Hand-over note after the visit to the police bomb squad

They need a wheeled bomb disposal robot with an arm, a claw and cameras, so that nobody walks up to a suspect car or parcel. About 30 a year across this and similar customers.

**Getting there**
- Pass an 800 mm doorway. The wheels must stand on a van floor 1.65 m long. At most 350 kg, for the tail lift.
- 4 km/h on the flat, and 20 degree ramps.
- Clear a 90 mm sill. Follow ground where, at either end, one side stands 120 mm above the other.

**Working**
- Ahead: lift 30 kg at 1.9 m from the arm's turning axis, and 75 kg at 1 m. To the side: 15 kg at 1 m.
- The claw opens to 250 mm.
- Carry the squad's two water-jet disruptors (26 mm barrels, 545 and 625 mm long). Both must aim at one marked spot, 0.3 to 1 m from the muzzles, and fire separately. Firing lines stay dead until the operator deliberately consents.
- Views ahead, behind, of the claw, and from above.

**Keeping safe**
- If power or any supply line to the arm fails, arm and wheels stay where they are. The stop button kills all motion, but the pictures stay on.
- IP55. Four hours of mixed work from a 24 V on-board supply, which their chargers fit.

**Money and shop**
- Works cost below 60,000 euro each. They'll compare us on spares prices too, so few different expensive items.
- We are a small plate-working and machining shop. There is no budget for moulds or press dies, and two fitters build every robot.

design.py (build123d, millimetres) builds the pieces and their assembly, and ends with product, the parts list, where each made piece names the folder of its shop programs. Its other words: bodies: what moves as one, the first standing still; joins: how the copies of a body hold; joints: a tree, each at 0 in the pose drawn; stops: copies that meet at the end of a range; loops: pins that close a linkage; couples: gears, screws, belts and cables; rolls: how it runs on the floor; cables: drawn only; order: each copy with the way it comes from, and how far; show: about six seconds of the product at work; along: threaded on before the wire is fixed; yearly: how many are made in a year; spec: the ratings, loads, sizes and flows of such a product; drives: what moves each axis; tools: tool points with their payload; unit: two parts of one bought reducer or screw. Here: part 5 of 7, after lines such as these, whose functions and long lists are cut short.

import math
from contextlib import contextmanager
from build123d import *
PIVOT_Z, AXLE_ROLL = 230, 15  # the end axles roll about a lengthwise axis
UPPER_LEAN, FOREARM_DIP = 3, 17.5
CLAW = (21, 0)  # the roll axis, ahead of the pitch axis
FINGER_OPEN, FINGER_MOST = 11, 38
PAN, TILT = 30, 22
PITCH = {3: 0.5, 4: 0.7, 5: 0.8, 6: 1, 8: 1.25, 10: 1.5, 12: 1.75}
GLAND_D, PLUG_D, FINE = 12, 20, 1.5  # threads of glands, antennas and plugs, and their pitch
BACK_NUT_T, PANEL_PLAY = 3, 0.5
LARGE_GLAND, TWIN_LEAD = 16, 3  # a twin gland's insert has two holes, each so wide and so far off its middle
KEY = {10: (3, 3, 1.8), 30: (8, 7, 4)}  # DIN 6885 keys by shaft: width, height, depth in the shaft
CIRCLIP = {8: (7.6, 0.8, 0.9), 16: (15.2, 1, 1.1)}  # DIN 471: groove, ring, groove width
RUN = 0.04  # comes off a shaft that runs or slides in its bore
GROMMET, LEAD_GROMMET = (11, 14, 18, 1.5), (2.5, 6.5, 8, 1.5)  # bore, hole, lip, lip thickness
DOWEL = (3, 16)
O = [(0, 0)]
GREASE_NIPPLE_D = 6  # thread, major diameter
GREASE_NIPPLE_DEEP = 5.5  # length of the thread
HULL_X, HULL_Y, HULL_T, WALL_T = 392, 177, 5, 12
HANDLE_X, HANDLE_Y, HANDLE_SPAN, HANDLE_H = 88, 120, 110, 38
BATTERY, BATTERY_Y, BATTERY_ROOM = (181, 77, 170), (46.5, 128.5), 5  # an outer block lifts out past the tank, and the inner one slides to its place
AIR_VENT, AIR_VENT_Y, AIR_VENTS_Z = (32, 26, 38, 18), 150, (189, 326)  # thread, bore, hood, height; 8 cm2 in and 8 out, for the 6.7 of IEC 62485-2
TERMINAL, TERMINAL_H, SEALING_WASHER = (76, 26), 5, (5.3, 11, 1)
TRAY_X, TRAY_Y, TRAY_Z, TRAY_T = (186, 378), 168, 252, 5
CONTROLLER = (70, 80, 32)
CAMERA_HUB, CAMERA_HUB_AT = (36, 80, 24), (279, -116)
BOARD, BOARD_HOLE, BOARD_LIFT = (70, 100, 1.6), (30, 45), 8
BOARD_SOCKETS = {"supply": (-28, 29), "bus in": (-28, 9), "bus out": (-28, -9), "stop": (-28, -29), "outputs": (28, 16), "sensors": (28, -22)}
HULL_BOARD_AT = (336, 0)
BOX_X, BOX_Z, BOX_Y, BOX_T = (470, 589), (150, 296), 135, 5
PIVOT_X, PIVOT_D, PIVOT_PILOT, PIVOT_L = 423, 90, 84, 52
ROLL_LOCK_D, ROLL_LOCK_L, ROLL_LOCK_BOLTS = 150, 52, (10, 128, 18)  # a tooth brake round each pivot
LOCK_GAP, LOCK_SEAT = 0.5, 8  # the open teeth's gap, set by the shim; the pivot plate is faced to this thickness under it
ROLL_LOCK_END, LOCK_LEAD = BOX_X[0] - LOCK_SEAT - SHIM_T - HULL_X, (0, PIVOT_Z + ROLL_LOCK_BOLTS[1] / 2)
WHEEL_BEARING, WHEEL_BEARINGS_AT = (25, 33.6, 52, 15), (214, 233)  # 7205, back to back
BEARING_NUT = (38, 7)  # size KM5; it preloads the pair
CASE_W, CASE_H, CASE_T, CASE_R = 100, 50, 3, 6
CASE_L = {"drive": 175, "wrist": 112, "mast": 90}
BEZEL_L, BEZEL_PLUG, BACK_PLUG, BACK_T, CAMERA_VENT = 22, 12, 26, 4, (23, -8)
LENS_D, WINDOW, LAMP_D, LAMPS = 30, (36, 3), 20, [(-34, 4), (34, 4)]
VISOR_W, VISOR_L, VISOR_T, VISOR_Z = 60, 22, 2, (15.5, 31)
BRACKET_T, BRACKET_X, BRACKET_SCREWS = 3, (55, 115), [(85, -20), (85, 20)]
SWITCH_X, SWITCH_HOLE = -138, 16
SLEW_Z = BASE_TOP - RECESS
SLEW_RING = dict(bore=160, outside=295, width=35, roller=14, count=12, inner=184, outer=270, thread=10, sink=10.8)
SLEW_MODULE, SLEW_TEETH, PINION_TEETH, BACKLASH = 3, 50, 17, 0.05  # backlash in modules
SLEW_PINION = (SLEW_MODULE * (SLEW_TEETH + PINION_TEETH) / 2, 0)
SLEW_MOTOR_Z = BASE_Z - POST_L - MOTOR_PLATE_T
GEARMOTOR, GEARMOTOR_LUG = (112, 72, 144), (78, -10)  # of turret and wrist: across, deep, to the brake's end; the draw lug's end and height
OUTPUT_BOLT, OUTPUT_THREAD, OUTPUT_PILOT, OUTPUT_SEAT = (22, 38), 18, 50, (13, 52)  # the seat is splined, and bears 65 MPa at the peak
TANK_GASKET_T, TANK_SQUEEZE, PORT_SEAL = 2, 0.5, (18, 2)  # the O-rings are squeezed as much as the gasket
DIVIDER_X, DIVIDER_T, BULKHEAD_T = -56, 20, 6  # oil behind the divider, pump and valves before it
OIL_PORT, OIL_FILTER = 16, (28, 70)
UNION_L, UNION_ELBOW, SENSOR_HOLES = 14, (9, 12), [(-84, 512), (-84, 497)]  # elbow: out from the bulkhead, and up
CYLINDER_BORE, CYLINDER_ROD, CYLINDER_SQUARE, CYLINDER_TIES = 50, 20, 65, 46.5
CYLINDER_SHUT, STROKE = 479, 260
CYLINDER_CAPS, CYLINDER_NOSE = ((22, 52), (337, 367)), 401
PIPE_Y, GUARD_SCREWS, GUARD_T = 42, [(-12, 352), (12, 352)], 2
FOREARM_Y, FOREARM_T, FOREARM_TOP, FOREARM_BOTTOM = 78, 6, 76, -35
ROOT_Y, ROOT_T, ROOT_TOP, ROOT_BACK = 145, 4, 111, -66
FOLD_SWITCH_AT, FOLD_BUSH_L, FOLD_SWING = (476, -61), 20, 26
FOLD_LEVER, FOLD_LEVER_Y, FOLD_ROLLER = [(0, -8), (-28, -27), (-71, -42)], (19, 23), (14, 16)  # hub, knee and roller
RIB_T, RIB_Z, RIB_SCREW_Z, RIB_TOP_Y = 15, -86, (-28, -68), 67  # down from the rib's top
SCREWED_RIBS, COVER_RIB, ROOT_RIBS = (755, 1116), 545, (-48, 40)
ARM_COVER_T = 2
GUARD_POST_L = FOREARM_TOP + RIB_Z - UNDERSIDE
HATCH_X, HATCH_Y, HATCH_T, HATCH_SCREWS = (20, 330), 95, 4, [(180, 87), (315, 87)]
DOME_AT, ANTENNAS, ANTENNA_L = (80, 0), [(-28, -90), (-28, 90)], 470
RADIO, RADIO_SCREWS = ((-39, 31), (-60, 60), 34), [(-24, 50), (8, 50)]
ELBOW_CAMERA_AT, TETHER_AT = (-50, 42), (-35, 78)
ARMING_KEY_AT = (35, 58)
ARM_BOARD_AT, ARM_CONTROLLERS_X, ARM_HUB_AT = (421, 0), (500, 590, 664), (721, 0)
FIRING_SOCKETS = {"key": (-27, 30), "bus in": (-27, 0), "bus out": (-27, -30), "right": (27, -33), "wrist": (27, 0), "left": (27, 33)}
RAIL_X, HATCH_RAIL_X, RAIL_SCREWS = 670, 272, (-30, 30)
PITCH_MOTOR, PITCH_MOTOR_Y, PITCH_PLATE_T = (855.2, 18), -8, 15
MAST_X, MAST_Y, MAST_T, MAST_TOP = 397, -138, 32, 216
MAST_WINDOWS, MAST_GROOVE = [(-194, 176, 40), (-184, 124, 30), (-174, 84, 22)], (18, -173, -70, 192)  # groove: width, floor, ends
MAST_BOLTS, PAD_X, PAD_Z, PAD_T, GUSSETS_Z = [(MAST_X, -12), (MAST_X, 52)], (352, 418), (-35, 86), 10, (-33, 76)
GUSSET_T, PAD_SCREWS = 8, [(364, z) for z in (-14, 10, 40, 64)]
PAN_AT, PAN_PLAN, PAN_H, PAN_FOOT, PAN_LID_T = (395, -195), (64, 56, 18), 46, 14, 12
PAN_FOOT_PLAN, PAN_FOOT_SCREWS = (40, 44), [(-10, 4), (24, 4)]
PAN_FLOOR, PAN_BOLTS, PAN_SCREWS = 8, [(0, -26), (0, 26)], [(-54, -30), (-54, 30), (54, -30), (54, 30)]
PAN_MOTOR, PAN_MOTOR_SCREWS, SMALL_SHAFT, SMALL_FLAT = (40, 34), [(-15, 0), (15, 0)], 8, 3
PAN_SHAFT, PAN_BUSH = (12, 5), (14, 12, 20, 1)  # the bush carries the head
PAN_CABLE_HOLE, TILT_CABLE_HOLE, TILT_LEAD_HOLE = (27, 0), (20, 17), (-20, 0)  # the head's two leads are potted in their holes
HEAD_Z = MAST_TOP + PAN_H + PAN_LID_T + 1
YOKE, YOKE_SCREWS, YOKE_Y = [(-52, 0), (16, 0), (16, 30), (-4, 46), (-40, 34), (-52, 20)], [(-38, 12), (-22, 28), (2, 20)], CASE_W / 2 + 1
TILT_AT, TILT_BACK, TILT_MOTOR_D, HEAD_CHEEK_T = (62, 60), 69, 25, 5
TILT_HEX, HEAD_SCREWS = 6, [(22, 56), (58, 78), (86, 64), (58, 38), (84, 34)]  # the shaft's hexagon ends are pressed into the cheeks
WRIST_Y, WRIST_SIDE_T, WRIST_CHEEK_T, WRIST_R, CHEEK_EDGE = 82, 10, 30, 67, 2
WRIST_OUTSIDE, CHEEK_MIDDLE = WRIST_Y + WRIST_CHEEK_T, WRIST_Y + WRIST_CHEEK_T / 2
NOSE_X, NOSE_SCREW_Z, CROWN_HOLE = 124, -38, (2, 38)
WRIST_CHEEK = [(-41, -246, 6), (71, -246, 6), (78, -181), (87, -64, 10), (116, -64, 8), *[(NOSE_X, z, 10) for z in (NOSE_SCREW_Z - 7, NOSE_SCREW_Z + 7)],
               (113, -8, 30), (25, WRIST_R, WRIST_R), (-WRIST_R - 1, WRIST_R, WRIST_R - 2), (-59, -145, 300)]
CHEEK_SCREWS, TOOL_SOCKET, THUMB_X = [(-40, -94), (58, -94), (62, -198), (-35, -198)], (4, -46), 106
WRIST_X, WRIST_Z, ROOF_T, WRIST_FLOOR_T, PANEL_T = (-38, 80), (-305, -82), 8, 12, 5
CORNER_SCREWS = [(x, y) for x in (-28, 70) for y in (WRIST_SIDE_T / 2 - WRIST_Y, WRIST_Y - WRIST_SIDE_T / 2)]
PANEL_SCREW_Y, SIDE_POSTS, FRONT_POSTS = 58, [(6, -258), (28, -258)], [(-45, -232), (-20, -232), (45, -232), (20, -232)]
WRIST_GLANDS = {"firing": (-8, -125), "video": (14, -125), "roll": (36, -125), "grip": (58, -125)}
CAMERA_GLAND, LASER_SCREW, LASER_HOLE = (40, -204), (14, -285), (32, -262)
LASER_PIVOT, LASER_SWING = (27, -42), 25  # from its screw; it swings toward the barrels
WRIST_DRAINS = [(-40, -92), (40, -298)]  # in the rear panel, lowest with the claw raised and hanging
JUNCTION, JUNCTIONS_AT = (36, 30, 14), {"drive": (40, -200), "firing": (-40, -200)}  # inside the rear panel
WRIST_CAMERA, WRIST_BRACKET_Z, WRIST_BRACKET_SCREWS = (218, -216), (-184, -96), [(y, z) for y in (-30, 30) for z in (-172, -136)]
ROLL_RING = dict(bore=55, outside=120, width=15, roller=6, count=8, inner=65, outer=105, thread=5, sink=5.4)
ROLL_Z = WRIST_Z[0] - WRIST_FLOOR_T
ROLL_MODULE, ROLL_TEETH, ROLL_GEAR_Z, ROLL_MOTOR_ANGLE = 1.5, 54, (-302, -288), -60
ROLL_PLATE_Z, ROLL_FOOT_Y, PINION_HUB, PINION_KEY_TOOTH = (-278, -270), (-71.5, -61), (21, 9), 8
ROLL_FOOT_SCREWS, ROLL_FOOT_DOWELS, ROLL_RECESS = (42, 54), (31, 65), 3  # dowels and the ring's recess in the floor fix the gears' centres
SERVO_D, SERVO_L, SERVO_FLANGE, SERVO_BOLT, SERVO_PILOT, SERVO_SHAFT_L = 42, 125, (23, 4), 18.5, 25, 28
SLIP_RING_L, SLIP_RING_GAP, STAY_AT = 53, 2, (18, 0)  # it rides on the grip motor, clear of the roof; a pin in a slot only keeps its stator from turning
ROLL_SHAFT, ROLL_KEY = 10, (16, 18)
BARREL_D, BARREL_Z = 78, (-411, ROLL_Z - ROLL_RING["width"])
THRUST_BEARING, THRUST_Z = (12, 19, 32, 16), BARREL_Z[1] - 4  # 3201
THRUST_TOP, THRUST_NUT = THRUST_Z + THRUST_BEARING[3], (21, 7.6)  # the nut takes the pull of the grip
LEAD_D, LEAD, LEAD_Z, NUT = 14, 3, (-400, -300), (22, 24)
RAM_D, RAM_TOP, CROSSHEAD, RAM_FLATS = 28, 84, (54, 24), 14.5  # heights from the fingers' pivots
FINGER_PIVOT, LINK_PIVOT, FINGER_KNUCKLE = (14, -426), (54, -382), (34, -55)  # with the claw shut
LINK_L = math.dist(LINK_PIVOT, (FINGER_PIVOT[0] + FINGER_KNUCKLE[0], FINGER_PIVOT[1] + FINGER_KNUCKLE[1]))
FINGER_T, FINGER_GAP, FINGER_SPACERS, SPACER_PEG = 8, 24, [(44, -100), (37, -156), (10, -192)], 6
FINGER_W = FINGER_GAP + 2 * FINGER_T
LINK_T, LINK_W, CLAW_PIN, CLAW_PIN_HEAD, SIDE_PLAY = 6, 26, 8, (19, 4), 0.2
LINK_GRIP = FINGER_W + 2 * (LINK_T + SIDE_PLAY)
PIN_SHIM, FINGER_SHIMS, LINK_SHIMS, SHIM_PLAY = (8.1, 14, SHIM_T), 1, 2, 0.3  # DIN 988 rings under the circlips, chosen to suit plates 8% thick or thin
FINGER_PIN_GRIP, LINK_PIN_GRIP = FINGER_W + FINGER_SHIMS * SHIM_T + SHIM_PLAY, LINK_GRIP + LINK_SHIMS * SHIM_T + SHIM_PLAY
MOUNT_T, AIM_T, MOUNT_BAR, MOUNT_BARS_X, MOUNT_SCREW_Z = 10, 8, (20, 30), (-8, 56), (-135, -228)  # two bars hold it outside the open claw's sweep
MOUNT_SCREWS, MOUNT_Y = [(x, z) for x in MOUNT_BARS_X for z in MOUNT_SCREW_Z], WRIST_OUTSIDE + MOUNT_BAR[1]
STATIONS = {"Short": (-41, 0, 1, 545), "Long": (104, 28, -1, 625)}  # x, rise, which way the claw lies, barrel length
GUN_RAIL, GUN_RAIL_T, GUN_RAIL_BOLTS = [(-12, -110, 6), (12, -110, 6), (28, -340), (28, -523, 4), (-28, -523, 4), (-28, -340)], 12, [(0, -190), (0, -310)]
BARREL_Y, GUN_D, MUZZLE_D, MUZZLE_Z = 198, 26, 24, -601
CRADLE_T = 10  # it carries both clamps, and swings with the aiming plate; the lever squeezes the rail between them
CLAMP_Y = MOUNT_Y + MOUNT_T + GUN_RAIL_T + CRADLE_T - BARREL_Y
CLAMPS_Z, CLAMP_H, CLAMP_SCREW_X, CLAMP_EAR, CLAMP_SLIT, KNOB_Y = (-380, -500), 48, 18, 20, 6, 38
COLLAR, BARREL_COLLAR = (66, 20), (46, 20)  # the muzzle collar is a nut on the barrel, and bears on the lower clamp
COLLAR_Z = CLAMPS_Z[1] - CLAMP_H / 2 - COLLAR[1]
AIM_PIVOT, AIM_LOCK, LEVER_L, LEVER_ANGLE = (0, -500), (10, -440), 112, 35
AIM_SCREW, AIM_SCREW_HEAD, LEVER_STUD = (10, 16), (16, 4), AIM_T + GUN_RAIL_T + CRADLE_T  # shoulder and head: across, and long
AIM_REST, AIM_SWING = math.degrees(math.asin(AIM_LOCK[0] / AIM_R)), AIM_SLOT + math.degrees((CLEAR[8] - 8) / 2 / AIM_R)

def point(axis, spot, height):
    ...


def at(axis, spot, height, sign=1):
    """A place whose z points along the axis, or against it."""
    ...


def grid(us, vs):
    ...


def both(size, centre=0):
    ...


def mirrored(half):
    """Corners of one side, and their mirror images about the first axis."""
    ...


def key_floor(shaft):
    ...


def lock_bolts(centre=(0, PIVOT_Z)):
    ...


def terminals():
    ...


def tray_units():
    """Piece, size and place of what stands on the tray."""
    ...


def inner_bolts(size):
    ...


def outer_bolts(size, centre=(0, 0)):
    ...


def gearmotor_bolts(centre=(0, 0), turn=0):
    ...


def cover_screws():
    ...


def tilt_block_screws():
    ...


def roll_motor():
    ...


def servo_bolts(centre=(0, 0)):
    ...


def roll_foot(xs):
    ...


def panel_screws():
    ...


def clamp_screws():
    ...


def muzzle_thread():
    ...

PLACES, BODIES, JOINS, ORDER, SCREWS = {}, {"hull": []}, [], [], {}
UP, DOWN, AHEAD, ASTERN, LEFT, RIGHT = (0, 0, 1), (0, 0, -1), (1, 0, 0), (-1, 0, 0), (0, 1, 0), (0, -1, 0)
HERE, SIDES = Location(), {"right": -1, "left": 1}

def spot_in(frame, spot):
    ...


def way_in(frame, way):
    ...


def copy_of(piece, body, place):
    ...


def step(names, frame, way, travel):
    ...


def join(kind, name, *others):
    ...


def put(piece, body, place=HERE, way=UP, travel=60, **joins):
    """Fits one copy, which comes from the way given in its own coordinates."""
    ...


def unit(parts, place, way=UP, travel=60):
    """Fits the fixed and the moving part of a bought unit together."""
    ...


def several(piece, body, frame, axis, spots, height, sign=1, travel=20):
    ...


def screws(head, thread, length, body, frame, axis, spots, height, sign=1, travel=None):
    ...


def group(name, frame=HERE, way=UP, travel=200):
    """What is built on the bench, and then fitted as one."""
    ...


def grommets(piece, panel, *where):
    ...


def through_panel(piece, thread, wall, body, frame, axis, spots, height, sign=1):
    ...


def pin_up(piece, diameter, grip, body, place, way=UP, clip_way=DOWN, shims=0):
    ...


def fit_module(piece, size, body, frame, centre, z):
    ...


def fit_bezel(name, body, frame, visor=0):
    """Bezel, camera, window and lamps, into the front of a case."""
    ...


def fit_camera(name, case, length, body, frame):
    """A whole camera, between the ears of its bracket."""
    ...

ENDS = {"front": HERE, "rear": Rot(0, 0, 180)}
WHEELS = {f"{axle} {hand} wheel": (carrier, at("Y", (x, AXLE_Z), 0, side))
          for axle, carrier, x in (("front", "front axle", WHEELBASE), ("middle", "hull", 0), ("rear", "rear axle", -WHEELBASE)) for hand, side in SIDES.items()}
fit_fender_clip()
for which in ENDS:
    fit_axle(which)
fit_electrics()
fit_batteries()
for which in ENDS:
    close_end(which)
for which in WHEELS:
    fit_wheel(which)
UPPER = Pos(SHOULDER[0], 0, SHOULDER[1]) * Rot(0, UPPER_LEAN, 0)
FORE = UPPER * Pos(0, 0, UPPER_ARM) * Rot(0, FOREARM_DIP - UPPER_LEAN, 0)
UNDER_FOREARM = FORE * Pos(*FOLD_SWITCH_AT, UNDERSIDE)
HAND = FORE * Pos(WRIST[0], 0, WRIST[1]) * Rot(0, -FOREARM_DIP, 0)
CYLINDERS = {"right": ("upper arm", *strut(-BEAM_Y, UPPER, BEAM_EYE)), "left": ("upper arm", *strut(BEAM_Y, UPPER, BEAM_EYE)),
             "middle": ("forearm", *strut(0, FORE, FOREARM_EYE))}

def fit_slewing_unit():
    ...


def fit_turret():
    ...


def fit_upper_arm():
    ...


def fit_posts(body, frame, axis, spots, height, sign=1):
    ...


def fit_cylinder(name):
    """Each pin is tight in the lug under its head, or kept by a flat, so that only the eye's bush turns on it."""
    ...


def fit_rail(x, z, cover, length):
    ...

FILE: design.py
def close_forearm():
    body, top = "forearm", ROOT_TOP + ROOT_T
    with group("radio", FORE):
        put("Radio cover", body, FORE)
        through_panel("Elbow camera", GLAND_D, ROOT_T, body, FORE, "X", [ELBOW_CAMERA_AT], ROOT_BACK, -1)
        through_panel("Tether socket", GLAND_D, ROOT_T, body, FORE, "X", [TETHER_AT], ROOT_BACK, -1)
        through_panel("Antenna", GLAND_D, ROOT_T, body, FORE, "Z", ANTENNAS, top)
        put("Radio", body, FORE * Pos(0, 0, ROOT_TOP), DOWN, 100)
        screws("Button", 4, 10, body, FORE, "Z", mirrored(RADIO_SCREWS), top)
    screws("Button", 4, 12, body, FORE, "Z", grid(ROOT_RIBS[:1], both(RIB_TOP_Y)), top)
    put("Arming key", body, FORE * at("X", ARMING_KEY_AT, ROOT_BACK, -1))
    put("Switch nut", body, FORE * at("X", ARMING_KEY_AT, ROOT_BACK + ROOT_T), [(0, 0, 190), (-150, 0, 0)])
    with group("hatch", FORE, UP, 60):
        put("Hatch", body, FORE * Pos(0, 0, top))
        through_panel("Dome antenna", GLAND_D, HATCH_T, body, FORE, "Z", [DOME_AT], top + HATCH_T)
        fit_rail(HATCH_RAIL_X, top, HATCH_T, 12)
    screws("Button", 4, 16, body, FORE, "Z", grid(ROOT_RIBS[1:], both(RIB_TOP_Y)), top + HATCH_T)
    screws("Button", 4, 10, body, FORE, "Z", mirrored(HATCH_SCREWS), top + HATCH_T)
    with group("forearm cover", FORE):
        put("Forearm cover", body, FORE)
        fit_rail(RAIL_X, FOREARM_TOP, ARM_COVER_T, 10)
    screws("Button", 4, 10, body, FORE, "Z", cover_screws(), FOREARM_TOP + ARM_COVER_T)


fit_slewing_unit()
fit_turret()
fit_upper_arm()
for which in ("middle", "right", "left"):
    fit_cylinder(which)
close_forearm()


HEAD = FORE * Pos(*PAN_AT, HEAD_Z) * Rot(0, 0, PAN)
MAST_CAMERA = HEAD * Pos(TILT_AT[0], 0, TILT_AT[1]) * Rot(0, TILT, 0) * Pos(TILT_BACK, 0, 0)
HAND_CAMERA = HAND * Pos(WRIST_CAMERA[0], 0, WRIST_CAMERA[1]) * Rot(0, 90, 0)
SPINDLE, JUNCTIONS = HAND * Pos(*CLAW, 0), {name: HAND * at("X", centre, WRIST_X[0]) for name, centre in JUNCTIONS_AT.items()}
LASER = HAND * Pos(WRIST_X[1] + PANEL_T, *LASER_SCREW)
BARRELS = {size: HAND * Pos(x, BARREL_Y, rise) for size, (x, rise, *_) in STATIONS.items()}
JAWS = {"left": SPINDLE, "right": SPINDLE * Rot(0, 0, 180)}


def linkage(opening):
    """For a finger opened by so many degrees: the height of its pivot, and its link's swing."""
    out, down, _ = Vector(*FINGER_KNUCKLE).rotate(Axis.Z, opening)
    swing = math.asin((FINGER_PIVOT[0] + out - LINK_PIVOT[0]) / LINK_L)
    return LINK_PIVOT[1] - LINK_L * math.cos(swing) - down, math.degrees(swing)


RAM_Z, LINK_SWING = linkage(FINGER_OPEN)
FINGERS = {hand: jaw * Pos(0, FINGER_PIVOT[0], RAM_Z) * Rot(FINGER_OPEN, 0, 0) for hand, jaw in JAWS.items()}
LINKS = {hand: jaw * Pos(0, *LINK_PIVOT) * Rot(LINK_SWING, 0, 0) for hand, jaw in JAWS.items()}

def fit_mast():
    base, lid = FORE * Pos(*PAN_AT, MAST_TOP), FORE * Pos(*PAN_AT, MAST_TOP + PAN_H)
    put("Mast", "forearm", FORE * Pos(MAST_X, 0, 0), RIGHT)
    screws("Cap", 8, 45, "forearm", FORE, "Y", MAST_BOLTS, MAST_GROOVE[1], -1)
    screws("Cap", 5, 10, "forearm", FORE, "Y", PAD_SCREWS, MAST_Y, -1)  # these blank the threads for other masts
    put("Pan housing", "forearm", base)
    screws("Cap", 6, 20, "forearm", base, "Z", PAN_BOLTS, PAN_FLOOR)
    screws("Button", 4, 5, "forearm", base, "Y", PAN_FOOT_SCREWS, -PAN_FOOT_PLAN[1], -1)
    several("Mast plug", "forearm", base, "Z", [PAN_CABLE_HOLE], 0, -1)
    with group("pan drive", lid, UP, 60):
        cover = put("Pan lid", "forearm", lid)
        put("Pan bush", "forearm", lid * Pos(0, 0, PAN_LID_T), press=cover)
        step([copy_of("Pan gearmotor", "forearm", lid), copy_of("Pan gearmotor shaft", "head", lid * Rot(0, 0, PAN))], lid, DOWN, 50)
        screws("Sunk", 4, 20, "forearm", lid, "Z", PAN_MOTOR_SCREWS, PAN_LID_T)
    screws("Sunk", 4, 20, "forearm", lid, "Z", PAN_SCREWS, PAN_LID_T)
    put("Head yoke", "head", HEAD)
    screws("Set", 4, 10, "head", HEAD, "X", [(0, 10)], PAN_SHAFT[1] + 10)
    with group("mast camera", HEAD, UP, 120):
        put("Mast camera case", "camera", MAST_CAMERA)
        fit_bezel("mast", "camera", MAST_CAMERA, VISOR_T)
        put("Tilt block", "camera", MAST_CAMERA, ASTERN)
        screws("Button", 4, 10, "camera", MAST_CAMERA, "Z", tilt_block_screws(), -CASE_H / 2, -1)
        _, shaft = unit({"Tilt gearmotor": "camera", "Tilt gearmotor shaft": "head"}, HEAD * at("Y", TILT_AT, 0), UP, 120)
        screws("Set", 5, 12, "camera", MAST_CAMERA, "X", O, 0.05 - TILT_BACK - TILT_MOTOR_D / 2 - 12, -1)
        for side in (-1, 1):
            put("Head cheek", "head", HEAD * Pos(0, side * (YOKE_Y + HEAD_CHEEK_T / 2), 0), (0, side, 0), press=shaft)
    for side in (-1, 1):
        screws("Button", 4, 12, "head", HEAD, "Y", YOKE_SCREWS, side * (YOKE_Y + HEAD_CHEEK_T), side)
        screws("Button", 4, 5, "head", HEAD, "Y", HEAD_SCREWS, side * (YOKE_Y + HEAD_CHEEK_T), side)  # these blank the threads for lamps


def fit_claw_drives():
    race, top = SPINDLE * at("Z", (0, 0), ROLL_Z, -1), ROLL_GEAR_Z[1]
    floor = put("Wrist floor", "wrist", HAND * Pos(0, 0, ROLL_Z))
    unit({"Roll outer ring": "wrist", "Roll inner ring": "claw"}, race)
    screws("Cap", 5, 20, "wrist", race, "Z", outer_bolts(ROLL_RING), ROLL_RING["width"] - ROLL_RING["sink"])
    with group("roll spindle", SPINDLE):
        spindle = put("Roll spindle", "claw", SPINDLE)
        with group("lead screw", SPINDLE, DOWN, 60):
            screw = put("Lead screw", "grip screw", SPINDLE)
            outer, inner = unit({"Thrust bearing outer ring": "claw", "Thrust bearing inner ring": "grip screw"}, SPINDLE * Pos(0, 0, THRUST_Z))
            put("Thrust nut", "grip screw", SPINDLE * Pos(0, 0, THRUST_TOP))
        join("press", inner, screw)
        join("press", outer, spindle)
    screws("Cap", 5, 40, "claw", SPINDLE, "Z", inner_bolts(ROLL_RING)[::2], top)
    unit({"Grip gearmotor": "claw", "Grip gearmotor shaft": "grip screw"}, SPINDLE * at("Z", (0, 0), top, -1), DOWN)
    screws("Cap", 4, 12, "claw", SPINDLE, "Z", servo_bolts(), top + SERVO_FLANGE[1])
    join("press", floor, *several("Dowel", "wrist", HAND, "Z", roll_foot(ROLL_FOOT_DOWELS), WRIST_Z[0] - DOWEL[1] / 2))
    with group("roll drive", HAND):
        put("Roll motor plate", "wrist", HAND)
        axis = HAND * Pos(*roll_motor(), 0)
        meshed, face = axis * Rot(0, 0, ROLL_MOTOR_ANGLE + 360 * PINION_KEY_TOOTH / PINION_TEETH), at("Z", (0, 0), ROLL_PLATE_Z[1], -1)
        step([copy_of("Roll gearmotor", "wrist", axis * face), copy_of("Roll gearmotor shaft", "roll pinion", meshed * face)], HAND, UP, 50)
        screws("Cap", 4, 12, "wrist", axis, "Z", servo_bolts(), ROLL_PLATE_Z[1] + SERVO_FLANGE[1])
        put("Key 3x16", "roll pinion", meshed * face * Pos(key_floor(ROLL_SHAFT), 0, ROLL_KEY[1]), AHEAD, 20)
        put("Roll pinion", "roll pinion", meshed * Pos(0, 0, top), DOWN)
        screws("Set", 4, 4, "roll pinion", meshed, "X", [(0, top + PINION_HUB[1] / 2)], key_floor(ROLL_SHAFT) + KEY[ROLL_SHAFT][1] + 4)
    screws("Button", 4, 25, "wrist", HAND, "Z", roll_foot(ROLL_FOOT_SCREWS), ROLL_Z - ROLL_RECESS, -1)
    for side in (-1, 1):
        put("Wrist side", "wrist", HAND * Pos(0, side * (WRIST_Y - WRIST_SIDE_T / 2), 0), (0, side, 0))
    screws("Button", 5, 25, "wrist", HAND, "Z", CORNER_SCREWS, ROLL_Z - ROLL_RECESS, -1)
    _, rotor = unit({"Slip ring": "wrist", "Slip ring rotor": "claw"}, SPINDLE * Pos(0, 0, WRIST_Z[1] - SLIP_RING_GAP))
    join("press", rotor, "Grip gearmotor-1")
    with group("wrist roof", HAND, UP, 120):
        roof = put("Wrist roof", "wrist", HAND * Pos(0, 0, WRIST_Z[1]))
        put("Dowel", "wrist", SPINDLE * Pos(*STAY_AT, WRIST_Z[1] + ROOF_T - DOWEL[1]), DOWN, press=roof)
    screws("Button", 5, 20, "wrist", HAND, "Z", CORNER_SCREWS, WRIST_Z[1] + ROOF_T)


def fit_claw():
    barrel = put("Claw barrel", "claw", SPINDLE, DOWN, 90)
    put("Ram wiper", "claw", SPINDLE * Pos(0, 0, BARREL_Z[0]), DOWN, press=barrel)
    screws("Cap", 5, 50, "claw", SPINDLE, "Z", inner_bolts(ROLL_RING)[1::2], BARREL_Z[1] - 39, -1)
    with group("ram", SPINDLE, DOWN, 90):
        put("Ram", "ram", SPINDLE * Pos(0, 0, RAM_Z))
        put("Lead screw nut", "ram", SPINDLE * Pos(0, 0, RAM_Z + RAM_TOP - NUT[1]))
    for hand in JAWS:
        finger, link, plate_x = FINGERS[hand], LINKS[hand], (FINGER_GAP + FINGER_T) / 2
        with group(f"{hand} finger", JAWS[hand], LEFT, 100):
            plate = put("Finger plate", f"{hand} finger", finger * Pos(-plate_x, 0, 0))
            spacers = several("Finger spacer", f"{hand} finger", finger, "X", FINGER_SPACERS, 0)
            join("press", plate, *spacers)
            other = put("Finger plate", f"{hand} finger", finger * Pos(plate_x, 0, 0), AHEAD, press=spacers)
        front = SIDES[hand]
        pin = pin_up("Finger pin", CLAW_PIN, FINGER_PIN_GRIP, f"{hand} finger", finger * at("X", (0, 0), front * FINGER_W / 2, front), shims=FINGER_SHIMS)
        join("press", pin, other if front > 0 else plate)
        links = {side: put("Finger link", f"{hand} link", link * Pos(side * (LINK_GRIP - LINK_T) / 2, 0, 0), (side, 0, 0), 30) for side in (-1, 1)}
        for z in (0, -LINK_L):
            join("press", pin_up("Link pin", CLAW_PIN, LINK_PIN_GRIP, f"{hand} link", link * at("X", (0, z), front * LINK_GRIP / 2, front), shims=LINK_SHIMS), links[front])


def fit_wrist():
    (back, front), body = WRIST_X, "wrist"
    with group(body, HAND, DOWN, 100):
        fit_claw_drives()
        for panel, x, face, sign, glands in (("rear", back - PANEL_T, back - PANEL_T, -1, WRIST_GLANDS.values()), ("front", front, front + PANEL_T, 1, [CAMERA_GLAND])):
            with group(f"wrist {panel} panel", HAND, (sign, 0, 0)):
                plate = put(f"Wrist {panel} panel", body, HAND * Pos(x, 0, 0))
                if panel == "rear":
                    for place in JUNCTIONS.values():
                        fit_module("Wrist junction", JUNCTION, body, place, (0, 0), 0)
                    several("Breather drain", body, HAND, "X", WRIST_DRAINS, face, sign)
                else:
                    grommets("Grommet 5", plate, body, HAND, "X", [LASER_HOLE], face)
            screws("Button", 4, 12, body, HAND, "X", panel_screws(), face, sign)
            several("Gland", body, HAND, "X", glands, face, sign)
        fit_claw()
        fit_posts(body, HAND, "X", FRONT_POSTS, front + PANEL_T)
        for side in (-1, 1):
            fit_posts(body, HAND, "Y", SIDE_POSTS, side * WRIST_Y, side)
    for hand, side in SIDES.items():
        put(f"{hand.capitalize()} wrist cheek", body, HAND, (0, side, 0))
        screws("Sunk", 6, 40, body, HAND, "Y", CHEEK_SCREWS, side * WRIST_OUTSIDE, side)
        several("Thumb screw", body, HAND, "Z", [(THUMB_X, side * CHEEK_MIDDLE)], WRIST_CHEEK[3][1], -1)
        screws("Button", 4, 8, body, HAND, "X", [(side * CHEEK_MIDDLE, NOSE_SCREW_Z)], NOSE_X)
    unit({"Laser bracket": body, "Laser pointer": "laser"}, LASER, AHEAD)
    screws("Button", 5, 10, body, HAND, "X", [LASER_SCREW], front + 2 * PANEL_T)
    for hand in SIDES:
        put(f"{hand.capitalize()} camera arm", body, HAND, AHEAD)
    screws("Button", 5, 8, body, HAND, "X", WRIST_BRACKET_SCREWS, front + PANEL_T + BRACKET_T)
    fit_camera("wrist", "Wrist camera case", CASE_L["wrist"], body, HAND_CAMERA)


def fit_disruptors():
    for x in MOUNT_BARS_X:
        put("Mount bar", "wrist", HAND * Pos(x, MOUNT_Y - MOUNT_BAR[1] / 2, 0), LEFT)
    put("Mount plate", "wrist", HAND * Pos(0, MOUNT_Y, 0), LEFT)
    screws("Cap", 6, 55, "wrist", HAND, "Y", MOUNT_SCREWS, MOUNT_Y + MOUNT_T)
    outside = CLAMP_Y - CRADLE_T
    for size, (_, _, inward, _) in STATIONS.items():
        body, station, inside = f"{size.lower()} disruptor", BARRELS[size], outside - GUN_RAIL_T
        places = [station * Pos(0, 0, z) * Rot(0, 90 - 90 * inward, 0) for z in CLAMPS_Z]
        with group(f"{body} rail", station, LEFT, 100):
            put("Cradle", body, station * Pos(0, CLAMP_Y, 0))
            clamps = [put("Barrel clamp", body, place, LEFT) for place in places]
            screws("Sunk", 6, 20, body, station, "Y", clamp_screws(), outside, -1)
            put("Mount rail", "wrist", station * Pos(0, outside, 0), RIGHT)
            several("Aiming pivot", body, station, "Y", [AIM_PIVOT], outside, -1, 30)
            put("Aiming plate", body, station * Pos(0, inside - AIM_T / 2, 0) * Rot(0, 0, 90 - 90 * inward), (0, -inward, 0))
            put("Ball lever", body, station * at("Y", (inward * AIM_LOCK[0], AIM_LOCK[1]), inside - AIM_T, -1) * Rot(0, 0, 90 + inward * LEVER_ANGLE))
        screws("Button", 8, 25, "wrist", station, "Y", GUN_RAIL_BOLTS, outside)
        under = CLAMPS_Z[0] - CLAMP_H / 2 - BARREL_COLLAR[1]
        put("Barrel collar", body, station * Pos(0, 0, under), LEFT)
        put(f"{size} disruptor", body, station * Pos(0, 0, MUZZLE_Z), UP, 280, clamp=clamps)
        for place in places:
            put("Star knob", body, place * at("X", (KNOB_Y, 0), -CLAMP_EAR, -1))
        put("Muzzle collar", body, station * Pos(0, 0, COLLAR_Z), DOWN, 80)
        screws("Set", 6, 10, body, station, "Y", [(0, under + BARREL_COLLAR[1] / 2)], (GUN_D - RUN) / 2 + 10)


fit_mast()
fit_wrist()
fit_disruptors()

# ---- What each piece is
PLATE, SHEET, STRONG = "aluminium 6061-T6", "aluminium 5052-H32", "aluminium 7075-T6"
ALLOY, STAINLESS, BLADE, BRONZE, RUBBER = "alloy steel 42CrMo4", "stainless steel 303", "stainless steel 304", "phosphor bronze", "rubber NBR"
BLACK, GREY, BRIGHT, STEEL, YELLOW, DARK = "#1c1e23 paint", "#8d9096 paint", "aluminium", "stainless steel", "brass", "blackened steel"


def made(material, finish=BLACK):
    return {"material": material, "finish": finish}


def bought(name, material, finish, grams, *thread_lists, **more):
    listed = [t for each in thread_lists for t in each]
    return {"bought": name, "material": material, "finish": finish, "grams": grams, **({"threads": listed} if listed else {}), **more}


def threads(d, axis, spots, start, end, male=False, pitch=None):
    return [{"male": male, "d": d, "pitch": pitch or PITCH[d], "from": list(point(axis, s, start)), "to": list(point(axis, s, end))} for s in spots]


def stud(d, length, pitch=None):
    return threads(d, "Z", O, 0, -length, True, pitch)


PIECES = {
    **SCREWS,
    **{f"Circlip {d}": bought(f"shaft circlip DIN 471 {d} x {t}, groove {g} x {w}", "spring steel", DARK, round(d * t / 18, 1), flexible=True) for d, (g, t, w) in CIRCLIP.items()},
    **{name: bought(f"cable grommet, bore {bore}, for a {hole} hole in {wall} mm", "rubber", "black rubber", round(hole / 12, 1))
       for name, (bore, hole, *_), wall in (("Grommet 6", GROMMET, FOREARM_T), ("Grommet 5", LEAD_GROMMET, PANEL_T), ("Lead grommet", LEAD_GROMMET, BULKHEAD_T))},
    "Axle grommet": bought("two-hole sealing grommet for two 9 mm cables, for a 28 hole in 6 mm, IP65", "rubber", "black rubber", 5),
    "Fairlead": bought("oblong cable grommet for a 100 x 38 slot in 2 mm", "rubber", "black rubber", 5),
    "Pin shim": bought("shim ring 8 x 14 x 1, steel, DIN 988", "steel", "steel", 0.8),
    "Dowel": {"bought": "ISO2338 {}x{}".format(*DOWEL), "finish": "ground steel"},
    "Motor washer": {"bought": "ISO7089 M10", "finish": STEEL},
    "Lock nut": {"bought": "ISO7040 M5", "finish": STEEL},
    "Gland": {"bought": "GLAND M12", "finish": "nickel"},
    "Large gland": {"bought": "GLAND M16", "finish": "nickel"},
    "Twin gland": bought("multiple cable gland M16 x 1.5 with a two-hole sealing insert, 2 x 3 mm, IP68", "brass", "nickel", 26, stud(LARGE_GLAND, 8, FINE)),
    "Breather drain": bought("screw-in breather drain M12 x 1.5, IP66", "brass", "nickel", 10, stud(GLAND_D, BOX_T, FINE)),
    "Grease nipple": bought("grease nipple M6, DIN 71412 A, straight", "steel", "zinc steel", 3.1, stud(GREASE_NIPPLE_D, GREASE_NIPPLE_DEEP)),
    "Key 3x16": bought("round-ended drive key 3 x 3 x 16 to DIN 6885", "steel C45", "steel", 1),
    "Key 8x45": bought("square-ended drive key 8 x 7 x 45 to DIN 6885 B", "steel C45", "steel", 20),
    **{f"Back nut M{d}": bought(f"brass back nut M{d} x {FINE}", "brass", "nickel", d / 4, threads(d, "Z", O, 0, BACK_NUT_T, pitch=FINE)) for d in (GLAND_D, PLUG_D)},
    **dict.fromkeys(["Hull side", "Left hull side", "Hull floor", "Battery bulkhead", "Deck step", "Fender", "Fender web", "Axle box", "Axle cover", "Front camera bracket", "Rear camera bracket"], made(SHEET)),
    **dict.fromkeys(["Front wall", "Rear wall", "Deck", "Cross bar", "Tray bearer", "Battery bar", "Battery divider", "Lid", "Axle flange", "Axle frame", "Pivot housing",
                     "Pivot plate", "Stop lug", "Drive neck", "Drive housing", "Drive camera case", "Wrist camera case", "Camera back"], made(PLATE)),
    **dict.fromkeys(["Tray", "Hub cap", "Camera bezel"], made(PLATE, BRIGHT)),
    "Visor": made(SHEET, BRIGHT),
    "Hub": made(STRONG, BRIGHT),
    **dict.fromkeys(["Outer rim", "Inner rim"], made(SHEET, "polished aluminium")),
    **dict.fromkeys(["Spigot", "Stub axle"], made(ALLOY, DARK)),
    "Bearing nut": bought("self-locking slotted ring nut M25 x 1.5, 38 x 7", "steel", "zinc steel", 28, threads(WHEEL_BEARING[0], "Z", O, 0, BEARING_NUT[1], pitch=FINE)),
    "Roll lock": bought(TOOTH_BRAKE := "spring-applied tooth holding brake 150 mm, bore 92, 800 N m, 24 V 24 W, IP65", "steel", BLACK, 3200,
                        threads(10, "X", lock_bolts((0, 0)), 0, 16)),
    "Roll lock ring": bought(TOOTH_BRAKE, "steel", BLACK, 1050, threads(10, "X", lock_bolts((0, 0)), ROLL_LOCK_END, ROLL_LOCK_L + LOCK_GAP)),
    "Stop buffer": bought("polyurethane buffer bush 30 x 46 x 24, 90 Shore A", "TPU", "black rubber", 28),
    **dict.fromkeys(["Pivot retainer", "Lock shim", "Cartridge shim"], made(BLADE, STEEL)),
    "Pivot seal": bought("rotary shaft seal 70 x 85 x 8, type AS, nbr", RUBBER, "black rubber", 24),
    "Roll stop": made(STAINLESS, STEEL),
    "Pivot bush": made(BRONZE, "bronze"),
    **dict.fromkeys(["Lid gasket", "Battery pad", "Battery end pad", "Battery side pad"], made("foam", "black rubber")),
    "Battery liner": made(RUBBER, "black rubber"),
    "Battery spacer": made("acetal (POM)", "black plastic"),
    **dict.fromkeys(["Node board", "Firing board"], made("FR4", "green")),
    "Handle": bought("tubular carrying handle, 110 centres, M8", "aluminium", BLACK, 210, threads(8, "Z", grid((0, HANDLE_SPAN), [0]), 0, 14)),
    "Latch": bought("adjustable over-centre toggle clip 150 x 34, stainless, 2000 N", STEEL, STEEL, 130),
    "Latch keeper": bought("catch plate 28 x 16, stainless", STEEL, STEEL, 12),
    "Battery": bought("sealed lead-acid AGM battery 12 V 25 Ah, 181 x 77 x 170, with carrying strap", "ABS", "dark grey plastic", 7200,
                      threads(5, "Z", terminals(), BATTERY[2] + TERMINAL_H, BATTERY[2] - TERMINAL_H)),
    "Battery fuse": bought("sealed holder with MIDI fuse 125 A, 32 V, ignition protected", "PA6", "black plastic", 40),
    "Bulkhead stud": bought("sealed insulated feed-through terminal, M8 stud, M16 x 1.5 bush, 150 A", "PA6", "black plastic", 35, stud(LARGE_GLAND, HULL_T, FINE)),
    "Battery vent": bought("hooded filter vent M32 x 1.5, free area 4 cm2, IP55", "PA6", "black plastic", 14, stud(AIR_VENT[0], WALL_T, FINE)),
    "Sealing washer": bought("EPDM sealing washer 5.3 x 11 x 1", "rubber EPDM", "black rubber", 0.1),
    "Camera hub": bought("six-port Ethernet switch, IP67, 12 V 2 W, which passes 12 V to each port", "aluminium", "anodised aluminium", 140),
    "Tilt sensor": bought("two-axis inclinometer, 45 degrees, 5 V, analogue outputs", "PA6", "black plastic", 30),
    "Drive controller": bought("two-channel DC motor controller 24 V, 2 x 50 A, CAN, encoder inputs and brake outputs", "aluminium", "anodised aluminium", 260),
    "Contactor": bought("sealed two-pole DC contactor 250 A, 130 x 58 x 72, coil 24 V 0.3 A", "PA6", "black plastic", 900),
    "Main fuse": bought("covered holder 110 x 36 with MEGA fuse 225 A, 32 V", "PA6", "black plastic", 130),
    "Converter": bought("DC-DC converter 24 V to 12 V, 100 W", "aluminium", "anodised aluminium", 190),
    "Board standoff": bought("hexagon standoff M3 x 8, male-female", "brass", "nickel", 2, stud(3, 5), threads(3, "Z", O, BOARD_LIFT, BOARD_LIFT - 6)),
    "Wheel gearmotor": bought(WHEEL_MOTOR := "planetary gear motor 80 mm, 24 V 450 W, 50:1, 64 rpm, 60 N m, 130 for 10 s, 19 mm hexagon bore, spring brake, encoder", "steel", "dark grey paint", 5600),
    "Wheel gearmotor output": bought(WHEEL_MOTOR, "steel", "steel", 150),
    "Wheel bearing outer ring": bought(HUB_BEARING := "angular contact ball bearing 7205 B-2RS, 25 x 52 x 15", "bearing steel", "ground steel", 88),
    "Wheel bearing inner ring": bought(HUB_BEARING, "bearing steel", "ground steel", 42),
    "Shaft seal": bought("rotary shaft seal 32 x 52 x 7, type AS, nbr", RUBBER, "black rubber", 16),
    "Tyre": bought("tubeless pneumatic tyre 16 x 6.50-8, knobbly tread, 410 x 156", "rubber", "#2a2827 rubber", 4300),
    "Tyre valve": bought("snap-in tyre valve TR412", "rubber", "black rubber", 8),
    "Camera module": bought("colour Ethernet camera module 30 mm with lamp outputs, 12 V 2 W", "aluminium", "black plastic", 70),
    "Camera window": bought("glass window 36 x 3", "glass", "clear", 8),
    "Lamp": bought("LED lamp M20 x 1.5, 12 V 1 W", "aluminium", "chrome", 18, stud(LAMP_D, 24, FINE)),
    "Stop button": bought("emergency stop button 16 mm, 30 mm head, twist release, 2 NC, IP65", "PA6", "#d0202a plastic", 24, stud(SWITCH_HOLE, 10, 1)),
    "Key switch": bought("panel key switch 16 mm, 2 positions, maintained, 24 V 10 A, IP65", "zinc", BLACK, 30, stud(SWITCH_HOLE, 10, 1)),
    "Charging socket": bought("capped circular charging socket, 2 poles, 16 A, M12 bush", "aluminium", BLACK, 32, stud(GLAND_D, WALL_T, FINE)),
    "Vent": bought("screw-in membrane vent M12 x 1.5, IP67", "brass", "nickel", 12, stud(GLAND_D, 10, FINE)),
    "Switch nut": bought("panel ring nut M16 x 1", "PA6", "black plastic", 1, threads(SWITCH_HOLE, "Z", O, 0, 4, pitch=1)),
    **dict.fromkeys(["Tank wall", "Tank lid", "Beam tie", "Left root side", "Right root side", "Elbow shroud", "Radio cover", "Forearm cover", "Chain guard"], made(SHEET)),
    **dict.fromkeys(["Slewing base", "Tank floor", "Tank divider", "Hose bulkhead", "Tank rim", "Cable collar", "Hood bar", "Beam core", "Forearm side",
                     "Forearm floor", "Root top", "Root web", "Rod lug", "Pin keeper", "Elbow boss", "Rib", "Motor rib", "Accessory rail", "Terminal guard"], made(PLATE)),
    **dict.fromkeys(["Slewing motor plate", "Motor post", "Firing case", "Cylinder guard", "Hatch", "Bearing cartridge", "Sprocket spacer"], made(PLATE, BRIGHT)),
    **dict.fromkeys(["Beam skin", "Inner beam skin"], made(STRONG)),
    **dict.fromkeys(["Pitch motor plate", "Turret spacer"], made(STRONG, BRIGHT)),
    **dict.fromkeys(["Turret plate", "Turret skirt", "Turret cheek", "Turret lug"], made("titanium grade 2")),
    **dict.fromkeys(["Slewing gear", "Slewing pinion", "Wrist shaft"], made(ALLOY, DARK)),
    **dict.fromkeys(["Foot pin", "Rod pin", "Forearm pin"], made(ALLOY, YELLOW)),
    **dict.fromkeys(["Shoulder pin", "Elbow shaft", "Elbow cap"], made(STAINLESS, STEEL)),
    **dict.fromkeys(["Stud plate", "Accessory stud"], made(BLADE, STEEL)),
    "Tank gasket": made(RUBBER, "black rubber"),
    "Slewing outer ring": bought(SLEW_BEARING := "bolted crossed roller bearing 160 x 295 x 35, lip seals on both sides, greased, static 173 kN", "bearing steel", "ground steel", 6546),
    "Slewing inner ring": bought(SLEW_BEARING, "bearing steel", "ground steel", 4854, threads(10, "Z", inner_bolts(SLEW_RING), SLEW_RING["width"], 0)),
    "Guard post": bought("hexagon standoff M4 x 30, male-female", "brass", "nickel", 10, stud(4, 6), threads(4, "Z", O, GUARD_POST_L, GUARD_POST_L - 8)),
    "Joint gearmotor": bought(JOINT_MOTOR := "right-angle gear motor 24 V 180 W, bevel 4:1 into strain wave size 32 160:1, 4.7 rpm, 178 N m, splined shaft 6 x 21 x 25, brake, multi-turn absolute encoder, IP65",
                              "aluminium", "grey paint", 4300, threads(10, "Z", gearmotor_bolts(), 0, -OUTPUT_THREAD), threads(8, "X", [(0, GEARMOTOR_LUG[1])], -GEARMOTOR_LUG[0], 28 - GEARMOTOR_LUG[0])),
    "Joint gearmotor shaft": bought(JOINT_MOTOR, "steel", "steel", 380, threads(8, "Z", O, OUTPUT_SEAT[1] - 0.5, OUTPUT_SEAT[1] - 18)),
    "Shaft washer": bought("shaft end washer 8.4 x 32 x 3", "steel", "zinc steel", 17),

    "Pump unit": bought("hydraulic gear pump with DC motor 24 V 600 W, 3.6 l/min, relief valve 80 bar, IP65", "steel", "dark grey paint", 3300),
    "Valve manifold": bought("manifold with two proportional 4/3 solenoid valves 24 V 18 W, CAN valve driver with sensor inputs, 80 bar, IP67", "aluminium", "anodised aluminium", 1700),
    "Suction strainer": bought("screw-in suction strainer 28 x 70, 125 micron, M16 x 1.5", STEEL, STEEL, 60, stud(OIL_PORT, 12, FINE)),
    "Return filter": bought("screw-in return filter 28 x 70, 10 micron, with bypass, M16 x 1.5", STEEL, STEEL, 70, stud(OIL_PORT, 12, FINE)),
    "Hose union": bought("swivel elbow bulkhead union for 6 mm pipe and hose, M12 x 1.5, 250 bar", "steel", "zinc steel", 26, stud(GLAND_D, UNION_L, FINE)),
    "Arm plug": bought("sealed circular connector, M20 panel socket and keyed plug, removable crimp contacts 2 x 30 A and 8 x 7 A, IP67", "aluminium", BLACK, 45, stud(PLUG_D, 20, FINE)),
    "Mast plug": bought("sealed circular connector, M12 panel socket and keyed plug, 17 poles, IP67", "brass", "nickel", 25, stud(GLAND_D, PAN_FLOOR, FINE)),
    "Arming key": bought("panel key switch 16 mm, two-pole, key free only when off, 24 V 5 A, IP65", "zinc", BLACK, 30, stud(SWITCH_HOLE, 10, 1)),
    "Filler breather": bought("filler breather cap M20 x 1.5", "steel", "chrome", 90, stud(20, 10, FINE)),
    "Level gauge": bought("oil level gauge, 60 centres, with its sealing rings", "PA6", "black plastic", 60),
    "Gauge bolt": bought("banjo bolt M5 x 25", "steel", "zinc steel", 4, threads(5, "Z", O, -10, -25, True)),
    "Port seal": {"bought": "ORING {}x{}".format(*PORT_SEAL), "material": RUBBER, "finish": "black rubber"},
    "Pressure gauge": bought("back-entry pressure gauge 34 mm, 100 bar, M10", STEEL, STEEL, 60, stud(10, 18)),
    "Cylinder barrel": bought(RAM := "hydraulic profile cylinder 50/20 x 260, bushed eyes for 16 mm pins, 80 bar, flanged double load-holding valve, stroke and pressure sensors",
                              "aluminium", "anodised aluminium", 2450,
                              *[threads(5, "X", GUARD_SCREWS, side * CYLINDER_SQUARE / 2, side * (CYLINDER_SQUARE / 2 - 10)) for side in (-1, 1)]),
    "Cylinder rod": bought(RAM, "chromed steel C45", "chrome", 1400),
    "Arm bush": bought("flanged composite bush 30 x 34 x 16, flange 42", "steel", "bronze", 31),
    "Access plug": bought("screw plug M20 x 1.5, brass", "brass", "brass", 30, stud(20, FOREARM_T, FINE)),
    "Red post": bought("insulated binding post 4 mm, M8 bush, 16 A, red", "PA6", "#c8281e plastic", 9, stud(8, 8)),
    "Black post": bought("insulated binding post 4 mm, M8 bush, 16 A, black", "PA6", "black plastic", 9, stud(8, 8)),
    "Arm controller": bought("two-channel DC motor controller 24 V, 2 x 15 A, CAN, encoder inputs and brake outputs, IP67", "aluminium", "anodised aluminium", 170),
    "Radio": bought("control and video radio with a CAN port, three 12 V Ethernet ports and a fail-safe relay on a coded channel of its own, 12 V 20 W, IP67",
                    "aluminium", "anodised aluminium", 420, threads(4, "Z", mirrored(RADIO_SCREWS), 0, -9)),
    "Antenna": bought("sheathed whip antenna 470 mm, M12 base", "PVC", "black plastic", 140, stud(12, 8, FINE)),
    "Dome antenna": bought("satellite navigation dome antenna 96 mm, M12 stud", "ASA", "#2b3340 plastic", 150, stud(12, 8, FINE)),
    "Elbow camera": bought("sealed rear-view Ethernet camera with lamp, 12 V 3 W, M12 stud", "aluminium", "dark grey paint", 180, stud(12, 7, FINE)),
    "Tether socket": bought("capped circular socket for the control cable, M12 bush", "aluminium", BLACK, 30, stud(12, 7, FINE)),
    "Motor sprocket": bought("duplex sprocket 10B-2, 11 teeth, splined bore 6 x 21 x 25", "steel", "steel", 370),
    "Wrist sprocket": bought("duplex sprocket 10B-2, 18 teeth, bore 30, two keyways 8", "steel", "steel", 1480),
    "Chain": bought("roller chain 10B-2, duplex, 58 pitches", "steel", "grey steel", 1700),
    "Wrist bearing outer ring": bought(SEALED := "sealed ball bearing 6006-2RS, 30 x 55 x 13", "bearing steel", "ground steel", 80),
    "Wrist bearing inner ring": bought(SEALED, "bearing steel", "ground steel", 40),
    **dict.fromkeys(["Mast gusset", "Mast pad", "Mast", "Pan housing", "Head cheek", "Mast camera case", "Tilt block", "Left wrist cheek", "Right wrist cheek", "Wrist side",
                     "Wrist floor", "Wrist roof", "Wrist rear panel", "Wrist front panel"], made(PLATE)),
    **dict.fromkeys(["Pan lid", "Head yoke", "Roll motor plate", "Aiming plate"], made(PLATE, BRIGHT)),
    **dict.fromkeys(["Mount bar", "Mount plate", "Mount rail", "Cradle", "Barrel clamp", "Barrel collar", "Muzzle collar"], made(PLATE, GREY)),
    **dict.fromkeys(["Roll pinion", "Roll spindle"], made(ALLOY, DARK)),
    **dict.fromkeys(["Link pin", "Finger pin"], made(ALLOY, YELLOW)),
    **dict.fromkeys(["Ram", "Finger spacer"], made(STAINLESS, STEEL)),
    **dict.fromkeys(["Finger plate", "Finger link"], made(BLADE, STEEL)),
    "Claw barrel": made(PLATE, "#3a3d42 paint"),
    **dict.fromkeys(["Left camera arm", "Right camera arm"], made(SHEET)),
    "Pan gearmotor": bought(PAN_DRIVE := "flat gear motor 40 mm, 24 V 5 W, 8 rpm, 2 N m, brake, absolute encoder, hollow shaft with slip ring", "steel", "steel", 210,
                            threads(4, "Z", PAN_MOTOR_SCREWS, 0, -10)),
    "Pan gearmotor shaft": bought(PAN_DRIVE, "steel", "steel", 37),
    "Pan bush": bought("flanged composite bush 12 x 14 x 12, flange 20", "steel", "bronze", 5),
    "Tilt gearmotor": bought(TILT_DRIVE := "through-shaft planetary gear motor 25 mm, 24 V 5 W, 8 rpm, 2 N m, brake, absolute encoder", "steel", "steel", 220),
    "Tilt gearmotor shaft": bought(TILT_DRIVE, "steel", "steel", 42),
    "Roll gearmotor": bought(ROLL_DRIVE := "flanged planetary gear motor 42 mm, 24 V 60 W, 100:1, 32 rpm, 11 N m, brake, multi-turn absolute encoder, IP65", "steel", "steel", 820),
    "Roll gearmotor shaft": bought(ROLL_DRIVE, "steel", "steel", 17),
    "Grip gearmotor": bought(GRIP_DRIVE := "flanged planetary gear motor 42 mm, 24 V 150 W, 53:1, 120 rpm, 8 N m, multi-turn absolute encoder, IP65", "steel", "steel", 780),
    "Grip gearmotor shaft": bought(GRIP_DRIVE, "steel", "steel", 17),
    "Roll outer ring": bought(ROLL_BEARING := "bolted crossed roller bearing 55 x 120 x 15, lip seals on both sides, greased, static 29.5 kN", "bearing steel", "ground steel", 631),
    "Roll inner ring": bought(ROLL_BEARING, "bearing steel", "ground steel", 369, threads(5, "Z", inner_bolts(ROLL_RING), ROLL_RING["width"], 0)),
    "Thrust bearing outer ring": bought(ANGULAR := "double-row angular contact ball bearing 3201-2RS, 12 x 32 x 16", "bearing steel", "ground steel", 38),
    "Thrust bearing inner ring": bought(ANGULAR, "bearing steel", "ground steel", 20),
    "Lead screw": bought(SCREW_SET := "lead screw Tr14 x 3 with machined end and bronze nut, M22 x 1.5 outside with locking patch", "steel", "steel", 100,
                         threads(THRUST_BEARING[0], "Z", O, THRUST_TOP - 2, LEAD_Z[1], True, 1)),
    "Thrust nut": bought("self-locking slotted ring nut M12 x 1, 21 x 7.6", "steel", "zinc steel", 11, threads(THRUST_BEARING[0], "Z", O, 0, THRUST_NUT[1], pitch=1)),
    "Ram wiper": bought("metal-cased double-lip rod wiper 28 x 38 x 5, nbr", RUBBER, "black rubber", 6),
    "Lead screw nut": bought(SCREW_SET, "bronze", "bronze", 48, threads(NUT[0], "Z", O, NUT[1], 0, True, FINE)),
    "Slip ring": bought(CAPSULE := "capsule slip ring 22 mm, 6 ways, 10 A, with drive cup and slotted flange, IP65", "aluminium", "black plastic", 45),
    "Slip ring rotor": bought(CAPSULE, "acetal (POM)", "black plastic", 20),
    "Wrist junction": bought("potted junction block with sealed plugs, 2 x 16 ways, 10 A, IP67", "PA6", "black plastic", 22),
    "Laser pointer": bought(SIGHT := "laser pointer 18 mm on a swivel bracket with friction brake and end stops, 12 V 0.1 W, IP67", "aluminium", BLACK, 36),
    "Laser bracket": bought(SIGHT, "aluminium", BLACK, 16),
    "Fold switch": bought(FOLD_SWITCH := "sealed limit switch with cranked roller lever and return spring, M12 bush, 28 V 4 A, IP67", "stainless steel", STEEL, 50,
                          threads(GLAND_D, "Z", O, 0, FOLD_BUSH_L, True, FINE)),
    "Fold switch lever": bought(FOLD_SWITCH, "stainless steel", STEEL, 40),
    "Thumb screw": bought("knurled thumb screw M6 x 10", STEEL, STEEL, 30, stud(6, 10)),
    "Star knob": bought("star knob clamping screw M6x40, knob 40 with long hub", "PA6", "black plastic", 30, stud(6, 40)),
    "Ball lever": bought("clamping lever with ball knob, M8x30 stud", "steel", DARK, 214, stud(8, LEVER_STUD)),
    "Aiming pivot": bought("low-head shoulder screw 10 x 16, M8", STEEL, STEEL, 19, stud(8, CRADLE_T - 1)),
    "Short disruptor": bought("recoilless water-jet disruptor, 26 x 545", STEEL, STEEL, 2100, threads(GUN_D, "Z", O, *muzzle_thread(), True, FINE)),
    "Long disruptor": bought("recoilless water-jet disruptor, 26 x 625", STEEL, STEEL, 2400, threads(GUN_D, "Z", O, *muzzle_thread(), True, FINE)),
}


# ---- Joints and drives
def joint(name, on, moves, frame, spot, axis, limits=None, kind="hinge", **more):
    return {"name": name, "type": kind, "on": on, "moves": moves, "at": spot_in(frame, spot), "axis": way_in(frame, axis), **({"range": list(limits)} if limits else {}), **more}


def loop(first, second, frame, spot, axis):
    return {"between": [first, second], "at": spot_in(frame, spot), "axis": way_in(frame, axis)}


def drive(name, fixed, moving, rated, peak, speed, past=None):
    return {"joint": name, "by": [fixed, moving], "rated": rated, "peak": peak, "speed": speed, "brake": True, **({"with": past} if past else {})}


def aim_range(inward):
    return [round(angle, 2) for angle in both(AIM_SWING, -inward * AIM_REST)]


ZERO = (0, 0, 0)
GRIP_SHUT, GRIP_OPEN = (round(RAM_Z - linkage(angle)[0], 2) for angle in (0, FINGER_MOST))
JOINTS = [
    *[joint(f"{end} axle roll", "hull", f"{end} axle", turn, (PIVOT_X + PIVOT_L / 2, 0, PIVOT_Z), AHEAD, both(AXLE_ROLL), holds_by=[f"Roll lock-{k}", f"Roll lock ring-{k}"])
      for k, (end, turn) in enumerate(ENDS.items(), 1)],
    *[joint(wheel, carrier, wheel, HERE, spot_in(frame, (0, 0, WHEEL_BEARINGS_AT[1])), LEFT) for wheel, (carrier, frame) in WHEELS.items()],
    joint("turret", "hull", "turret", HERE, (0, 0, SLEW_Z + SLEW_RING["width"] / 2), UP, both(220)),
    joint("slewing pinion", "hull", "slewing pinion", HERE, (*SLEW_PINION, SLEW_MOTOR_Z), UP),
    joint("shoulder", "turret", "upper arm", UPPER, ZERO, LEFT, (-62 - UPPER_LEAN, 37 - UPPER_LEAN)),
    # The elbow's cylinder stands on the turret, so the angle between the links moves with the shoulder: 31 to 76 leaning back (25 with the mast off),
    # 76 to 146 leaning forward. The controller keeps forearm and mast off the cylinders. The range here is that of the shoulder as drawn
    joint("elbow", "upper arm", "forearm", FORE, ZERO, LEFT, (-44, 16)),
    joint("pitch", "forearm", "wrist", HAND, ZERO, LEFT, both(95, FOREARM_DIP - 89)),
    joint("pitch sprocket", "forearm", "pitch sprocket", FORE, point("Y", PITCH_MOTOR, PITCH_MOTOR_Y), LEFT),
    joint("claw roll", "wrist", "claw", SPINDLE, (0, 0, ROLL_Z - ROLL_RING["width"] / 2), UP),
    joint("roll pinion", "wrist", "roll pinion", HAND, (*roll_motor(), ROLL_PLATE_Z[1]), UP),
    joint("grip", "claw", "ram", SPINDLE, (0, 0, BARREL_Z[0]), DOWN, (GRIP_SHUT, GRIP_OPEN), "slide"),
    joint("grip screw", "claw", "grip screw", SPINDLE, (0, 0, THRUST_Z), UP),
    *[joint(f"{hand} finger", "ram", f"{hand} finger", FINGERS[hand], ZERO, AHEAD) for hand in JAWS],
    *[joint(f"{hand} link", "claw", f"{hand} link", LINKS[hand], ZERO, AHEAD) for hand in JAWS],
    joint("pan", "forearm", "head", HEAD, (0, 0, -PAN_LID_T), UP, both(180, -PAN)),
    joint("tilt", "head", "camera", HEAD, point("Y", TILT_AT, 0), LEFT, (-125 - TILT, 55 - TILT)),
    # Laser and barrel are set by hand to meet at the stand-off: the laser swings to the barrels' plane, and each barrel in that plane to the dot.
    joint("switch lever", "forearm", "switch lever", UNDER_FOREARM, point("Y", FOLD_LEVER[0], 0), LEFT, (0, FOLD_SWING), holds_by=["Fold switch-1", "Fold switch lever-1"]),
    joint("laser aim", "wrist", "laser", LASER, point("Y", LASER_PIVOT, 0), AHEAD, (0, LASER_SWING), holds_by=["Laser bracket-1", "Laser pointer-1"]),
    *[joint(f"{size.lower()} aim", "wrist", f"{size.lower()} disruptor", BARRELS[size], point("Y", AIM_PIVOT, CLAMP_Y - CRADLE_T), LEFT, aim_range(inward),
            holds_by=[f"Aiming plate-{k}", f"Mount rail-{k}"]) for k, (size, (_, _, inward, _)) in enumerate(STATIONS.items(), 1)],
    *[joint(f"{name} barrel", "turret", f"{name} barrel", foot, ZERO, LEFT) for name, (_, foot, _) in CYLINDERS.items()],
    *[joint(f"{name} rod", f"{name} barrel", f"{name} rod", foot, (0, 0, CYLINDER_NOSE), UP, (CYLINDER_SHUT - long, CYLINDER_SHUT + STROKE - long), "slide")
      for name, (_, foot, long) in CYLINDERS.items()],
]
DRIVES = [
    *[drive(wheel, f"Wheel gearmotor-{k}", f"Wheel gearmotor output-{k}", 60, 130, 384) for k, wheel in enumerate(WHEELS, 1)],  # turning on the spot takes about 120
    drive("turret", "Joint gearmotor-1", "Joint gearmotor shaft-1", 490, 700, 9.5),
    # A cylinder pushes 11.8 kN at 60 bar and 15.7 kN at 80; its brake is the load-holding valve on its foot, which also holds if a hose bursts
    drive("shoulder", "Cylinder barrel-2", "Cylinder rod-2", 1900, 2600, 5),  # both outer cylinders, on a lever of 102 to 169
    drive("elbow", "Cylinder barrel-1", "Cylinder rod-1", 1600, 2150, 6.5, past="shoulder"),  # on a lever of 137, stretched; it is 255 at best and 113 stowed
    drive("pitch", "Joint gearmotor-2", "Joint gearmotor shaft-2", 282, 410, 17),  # 30 kg level at the tips; 75 kg is carried with the claw hanging
    drive("claw roll", "Roll gearmotor-1", "Roll gearmotor shaft-1", 33, 50, 60),
    drive("grip", "Grip gearmotor-1", "Grip gearmotor shaft-1", 6000, 7000, 6),  # 460 to 840 N at the tips; its brake is the self-locking screw
    drive("pan", "Pan gearmotor-1", "Pan gearmotor shaft-1", 2, 3, 45),
    drive("tilt", "Tilt gearmotor shaft-1", "Tilt gearmotor-1", 2, 3, 45),
]


# ---- Cables, pipes and hoses
# Pipes and hoses stand among the cables. A pair of power leads in the hull is one flat twin; ring lugs, clips and in-line fuses aren't drawn
CABLES, CABLE_BEND, SHEATH, LIVE, PIPE = [], 3.3, "black rubber", "red rubber", "zinc steel"  # bend radius in diameters
HULL, TURRET, IN_FOREARM, IN_WRIST = ("hull", HERE), ("turret", HERE), ("forearm", FORE), ("wrist", HAND)
TRAY_TOP = TRAY_Z + TRAY_T


def cable(d, *legs, finish=SHEATH, bend=CABLE_BEND):
    """Each leg is a body, a frame, and corners in that frame. Every corner is rounded."""
    corners = [(body, (frame * Pos(*spot)).position) for body, frame, *spots in legs for spot in spots]
    runs = [b - a for (_, a), (_, b) in zip(corners, corners[1:])]
    reach = [0, *(bend * d * math.tan(math.radians(a.get_angle(b) / 2)) for a, b in zip(runs, runs[1:])), 0]
    room = [min(1, (run.length - 0.5) / max(reach[k] + reach[k + 1], 1)) for k, run in enumerate(runs)]
    reach = [along * min(room[max(k - 1, 0):k + 1]) for k, along in enumerate(reach)]
    through = []
    for k, run in enumerate(runs):
        way = run.normalized()
        for (body, corner), along in ((corners[k], reach[k]), (corners[k + 1], -reach[k + 1])):
            through.append([body, [round(v, 2) for v in corner + way * along], [round(v, 4) for v in way]])
    CABLES.append({"d": d, "finish": finish, "through": through})


def socket(size, centre, floor, end, y, height):
    """From a module's rear (-1) or front (1) socket straight up to a height."""
    spot = centre[0] + end * (size[0] / 2 - 7), centre[1] + y
    return [(*spot, floor + size[2]), (*spot, height)]


def header(spot, centre, floor, height, y):
    x, y = spot[0] + centre[0], spot[1] + centre[1] + y
    return [(x, y, floor + BOARD_LIFT + BOARD[2]), (x, y, height)]


def on_tray(unit, end, y, height):
    return socket(*tray_units()[unit][1:], TRAY_TOP, end, y, height)


def on_hull_board(name, height, y=0):
    return header(BOARD_SOCKETS[name], HULL_BOARD_AT, TRAY_TOP, height, y)


def on_arm(k, end, y, height):
    size, centre = (CAMERA_HUB, ARM_HUB_AT) if k == "hub" else (CONTROLLER, (ARM_CONTROLLERS_X[k], 0))
    return socket(size, centre, FOREARM_BOTTOM, end, y, height)


def on_firing_board(name, height, y=0):
    return header(FIRING_SOCKETS[name], ARM_BOARD_AT, FOREARM_BOTTOM, height, y)


def on_junction(name, end, y, x):
    return "wrist", JUNCTIONS[name], *socket(JUNCTION, (0, 0), 0, end, y, x - WRIST_X[0])


def jumper(d, body, start, end, **look):
    cable(d, (*body, *start, *end[::-1]), **look)


def wire_lamps(body, frame):
    for y, z in LAMPS:
        cable(2, (body, frame, (-26, math.copysign(LENS_D / 2, y), 0), (-26, y, z), (BEZEL_L - 24, y, z)))


def on_contactor(end, y, reach, rise=4):
    """From a lug that lies flat on a rear (-1) or front (1) stud."""
    (x, y, z), _ = on_tray("contactor", end, y, 0)
    return [(x, y, z + rise), (x + reach, y, z + rise)]
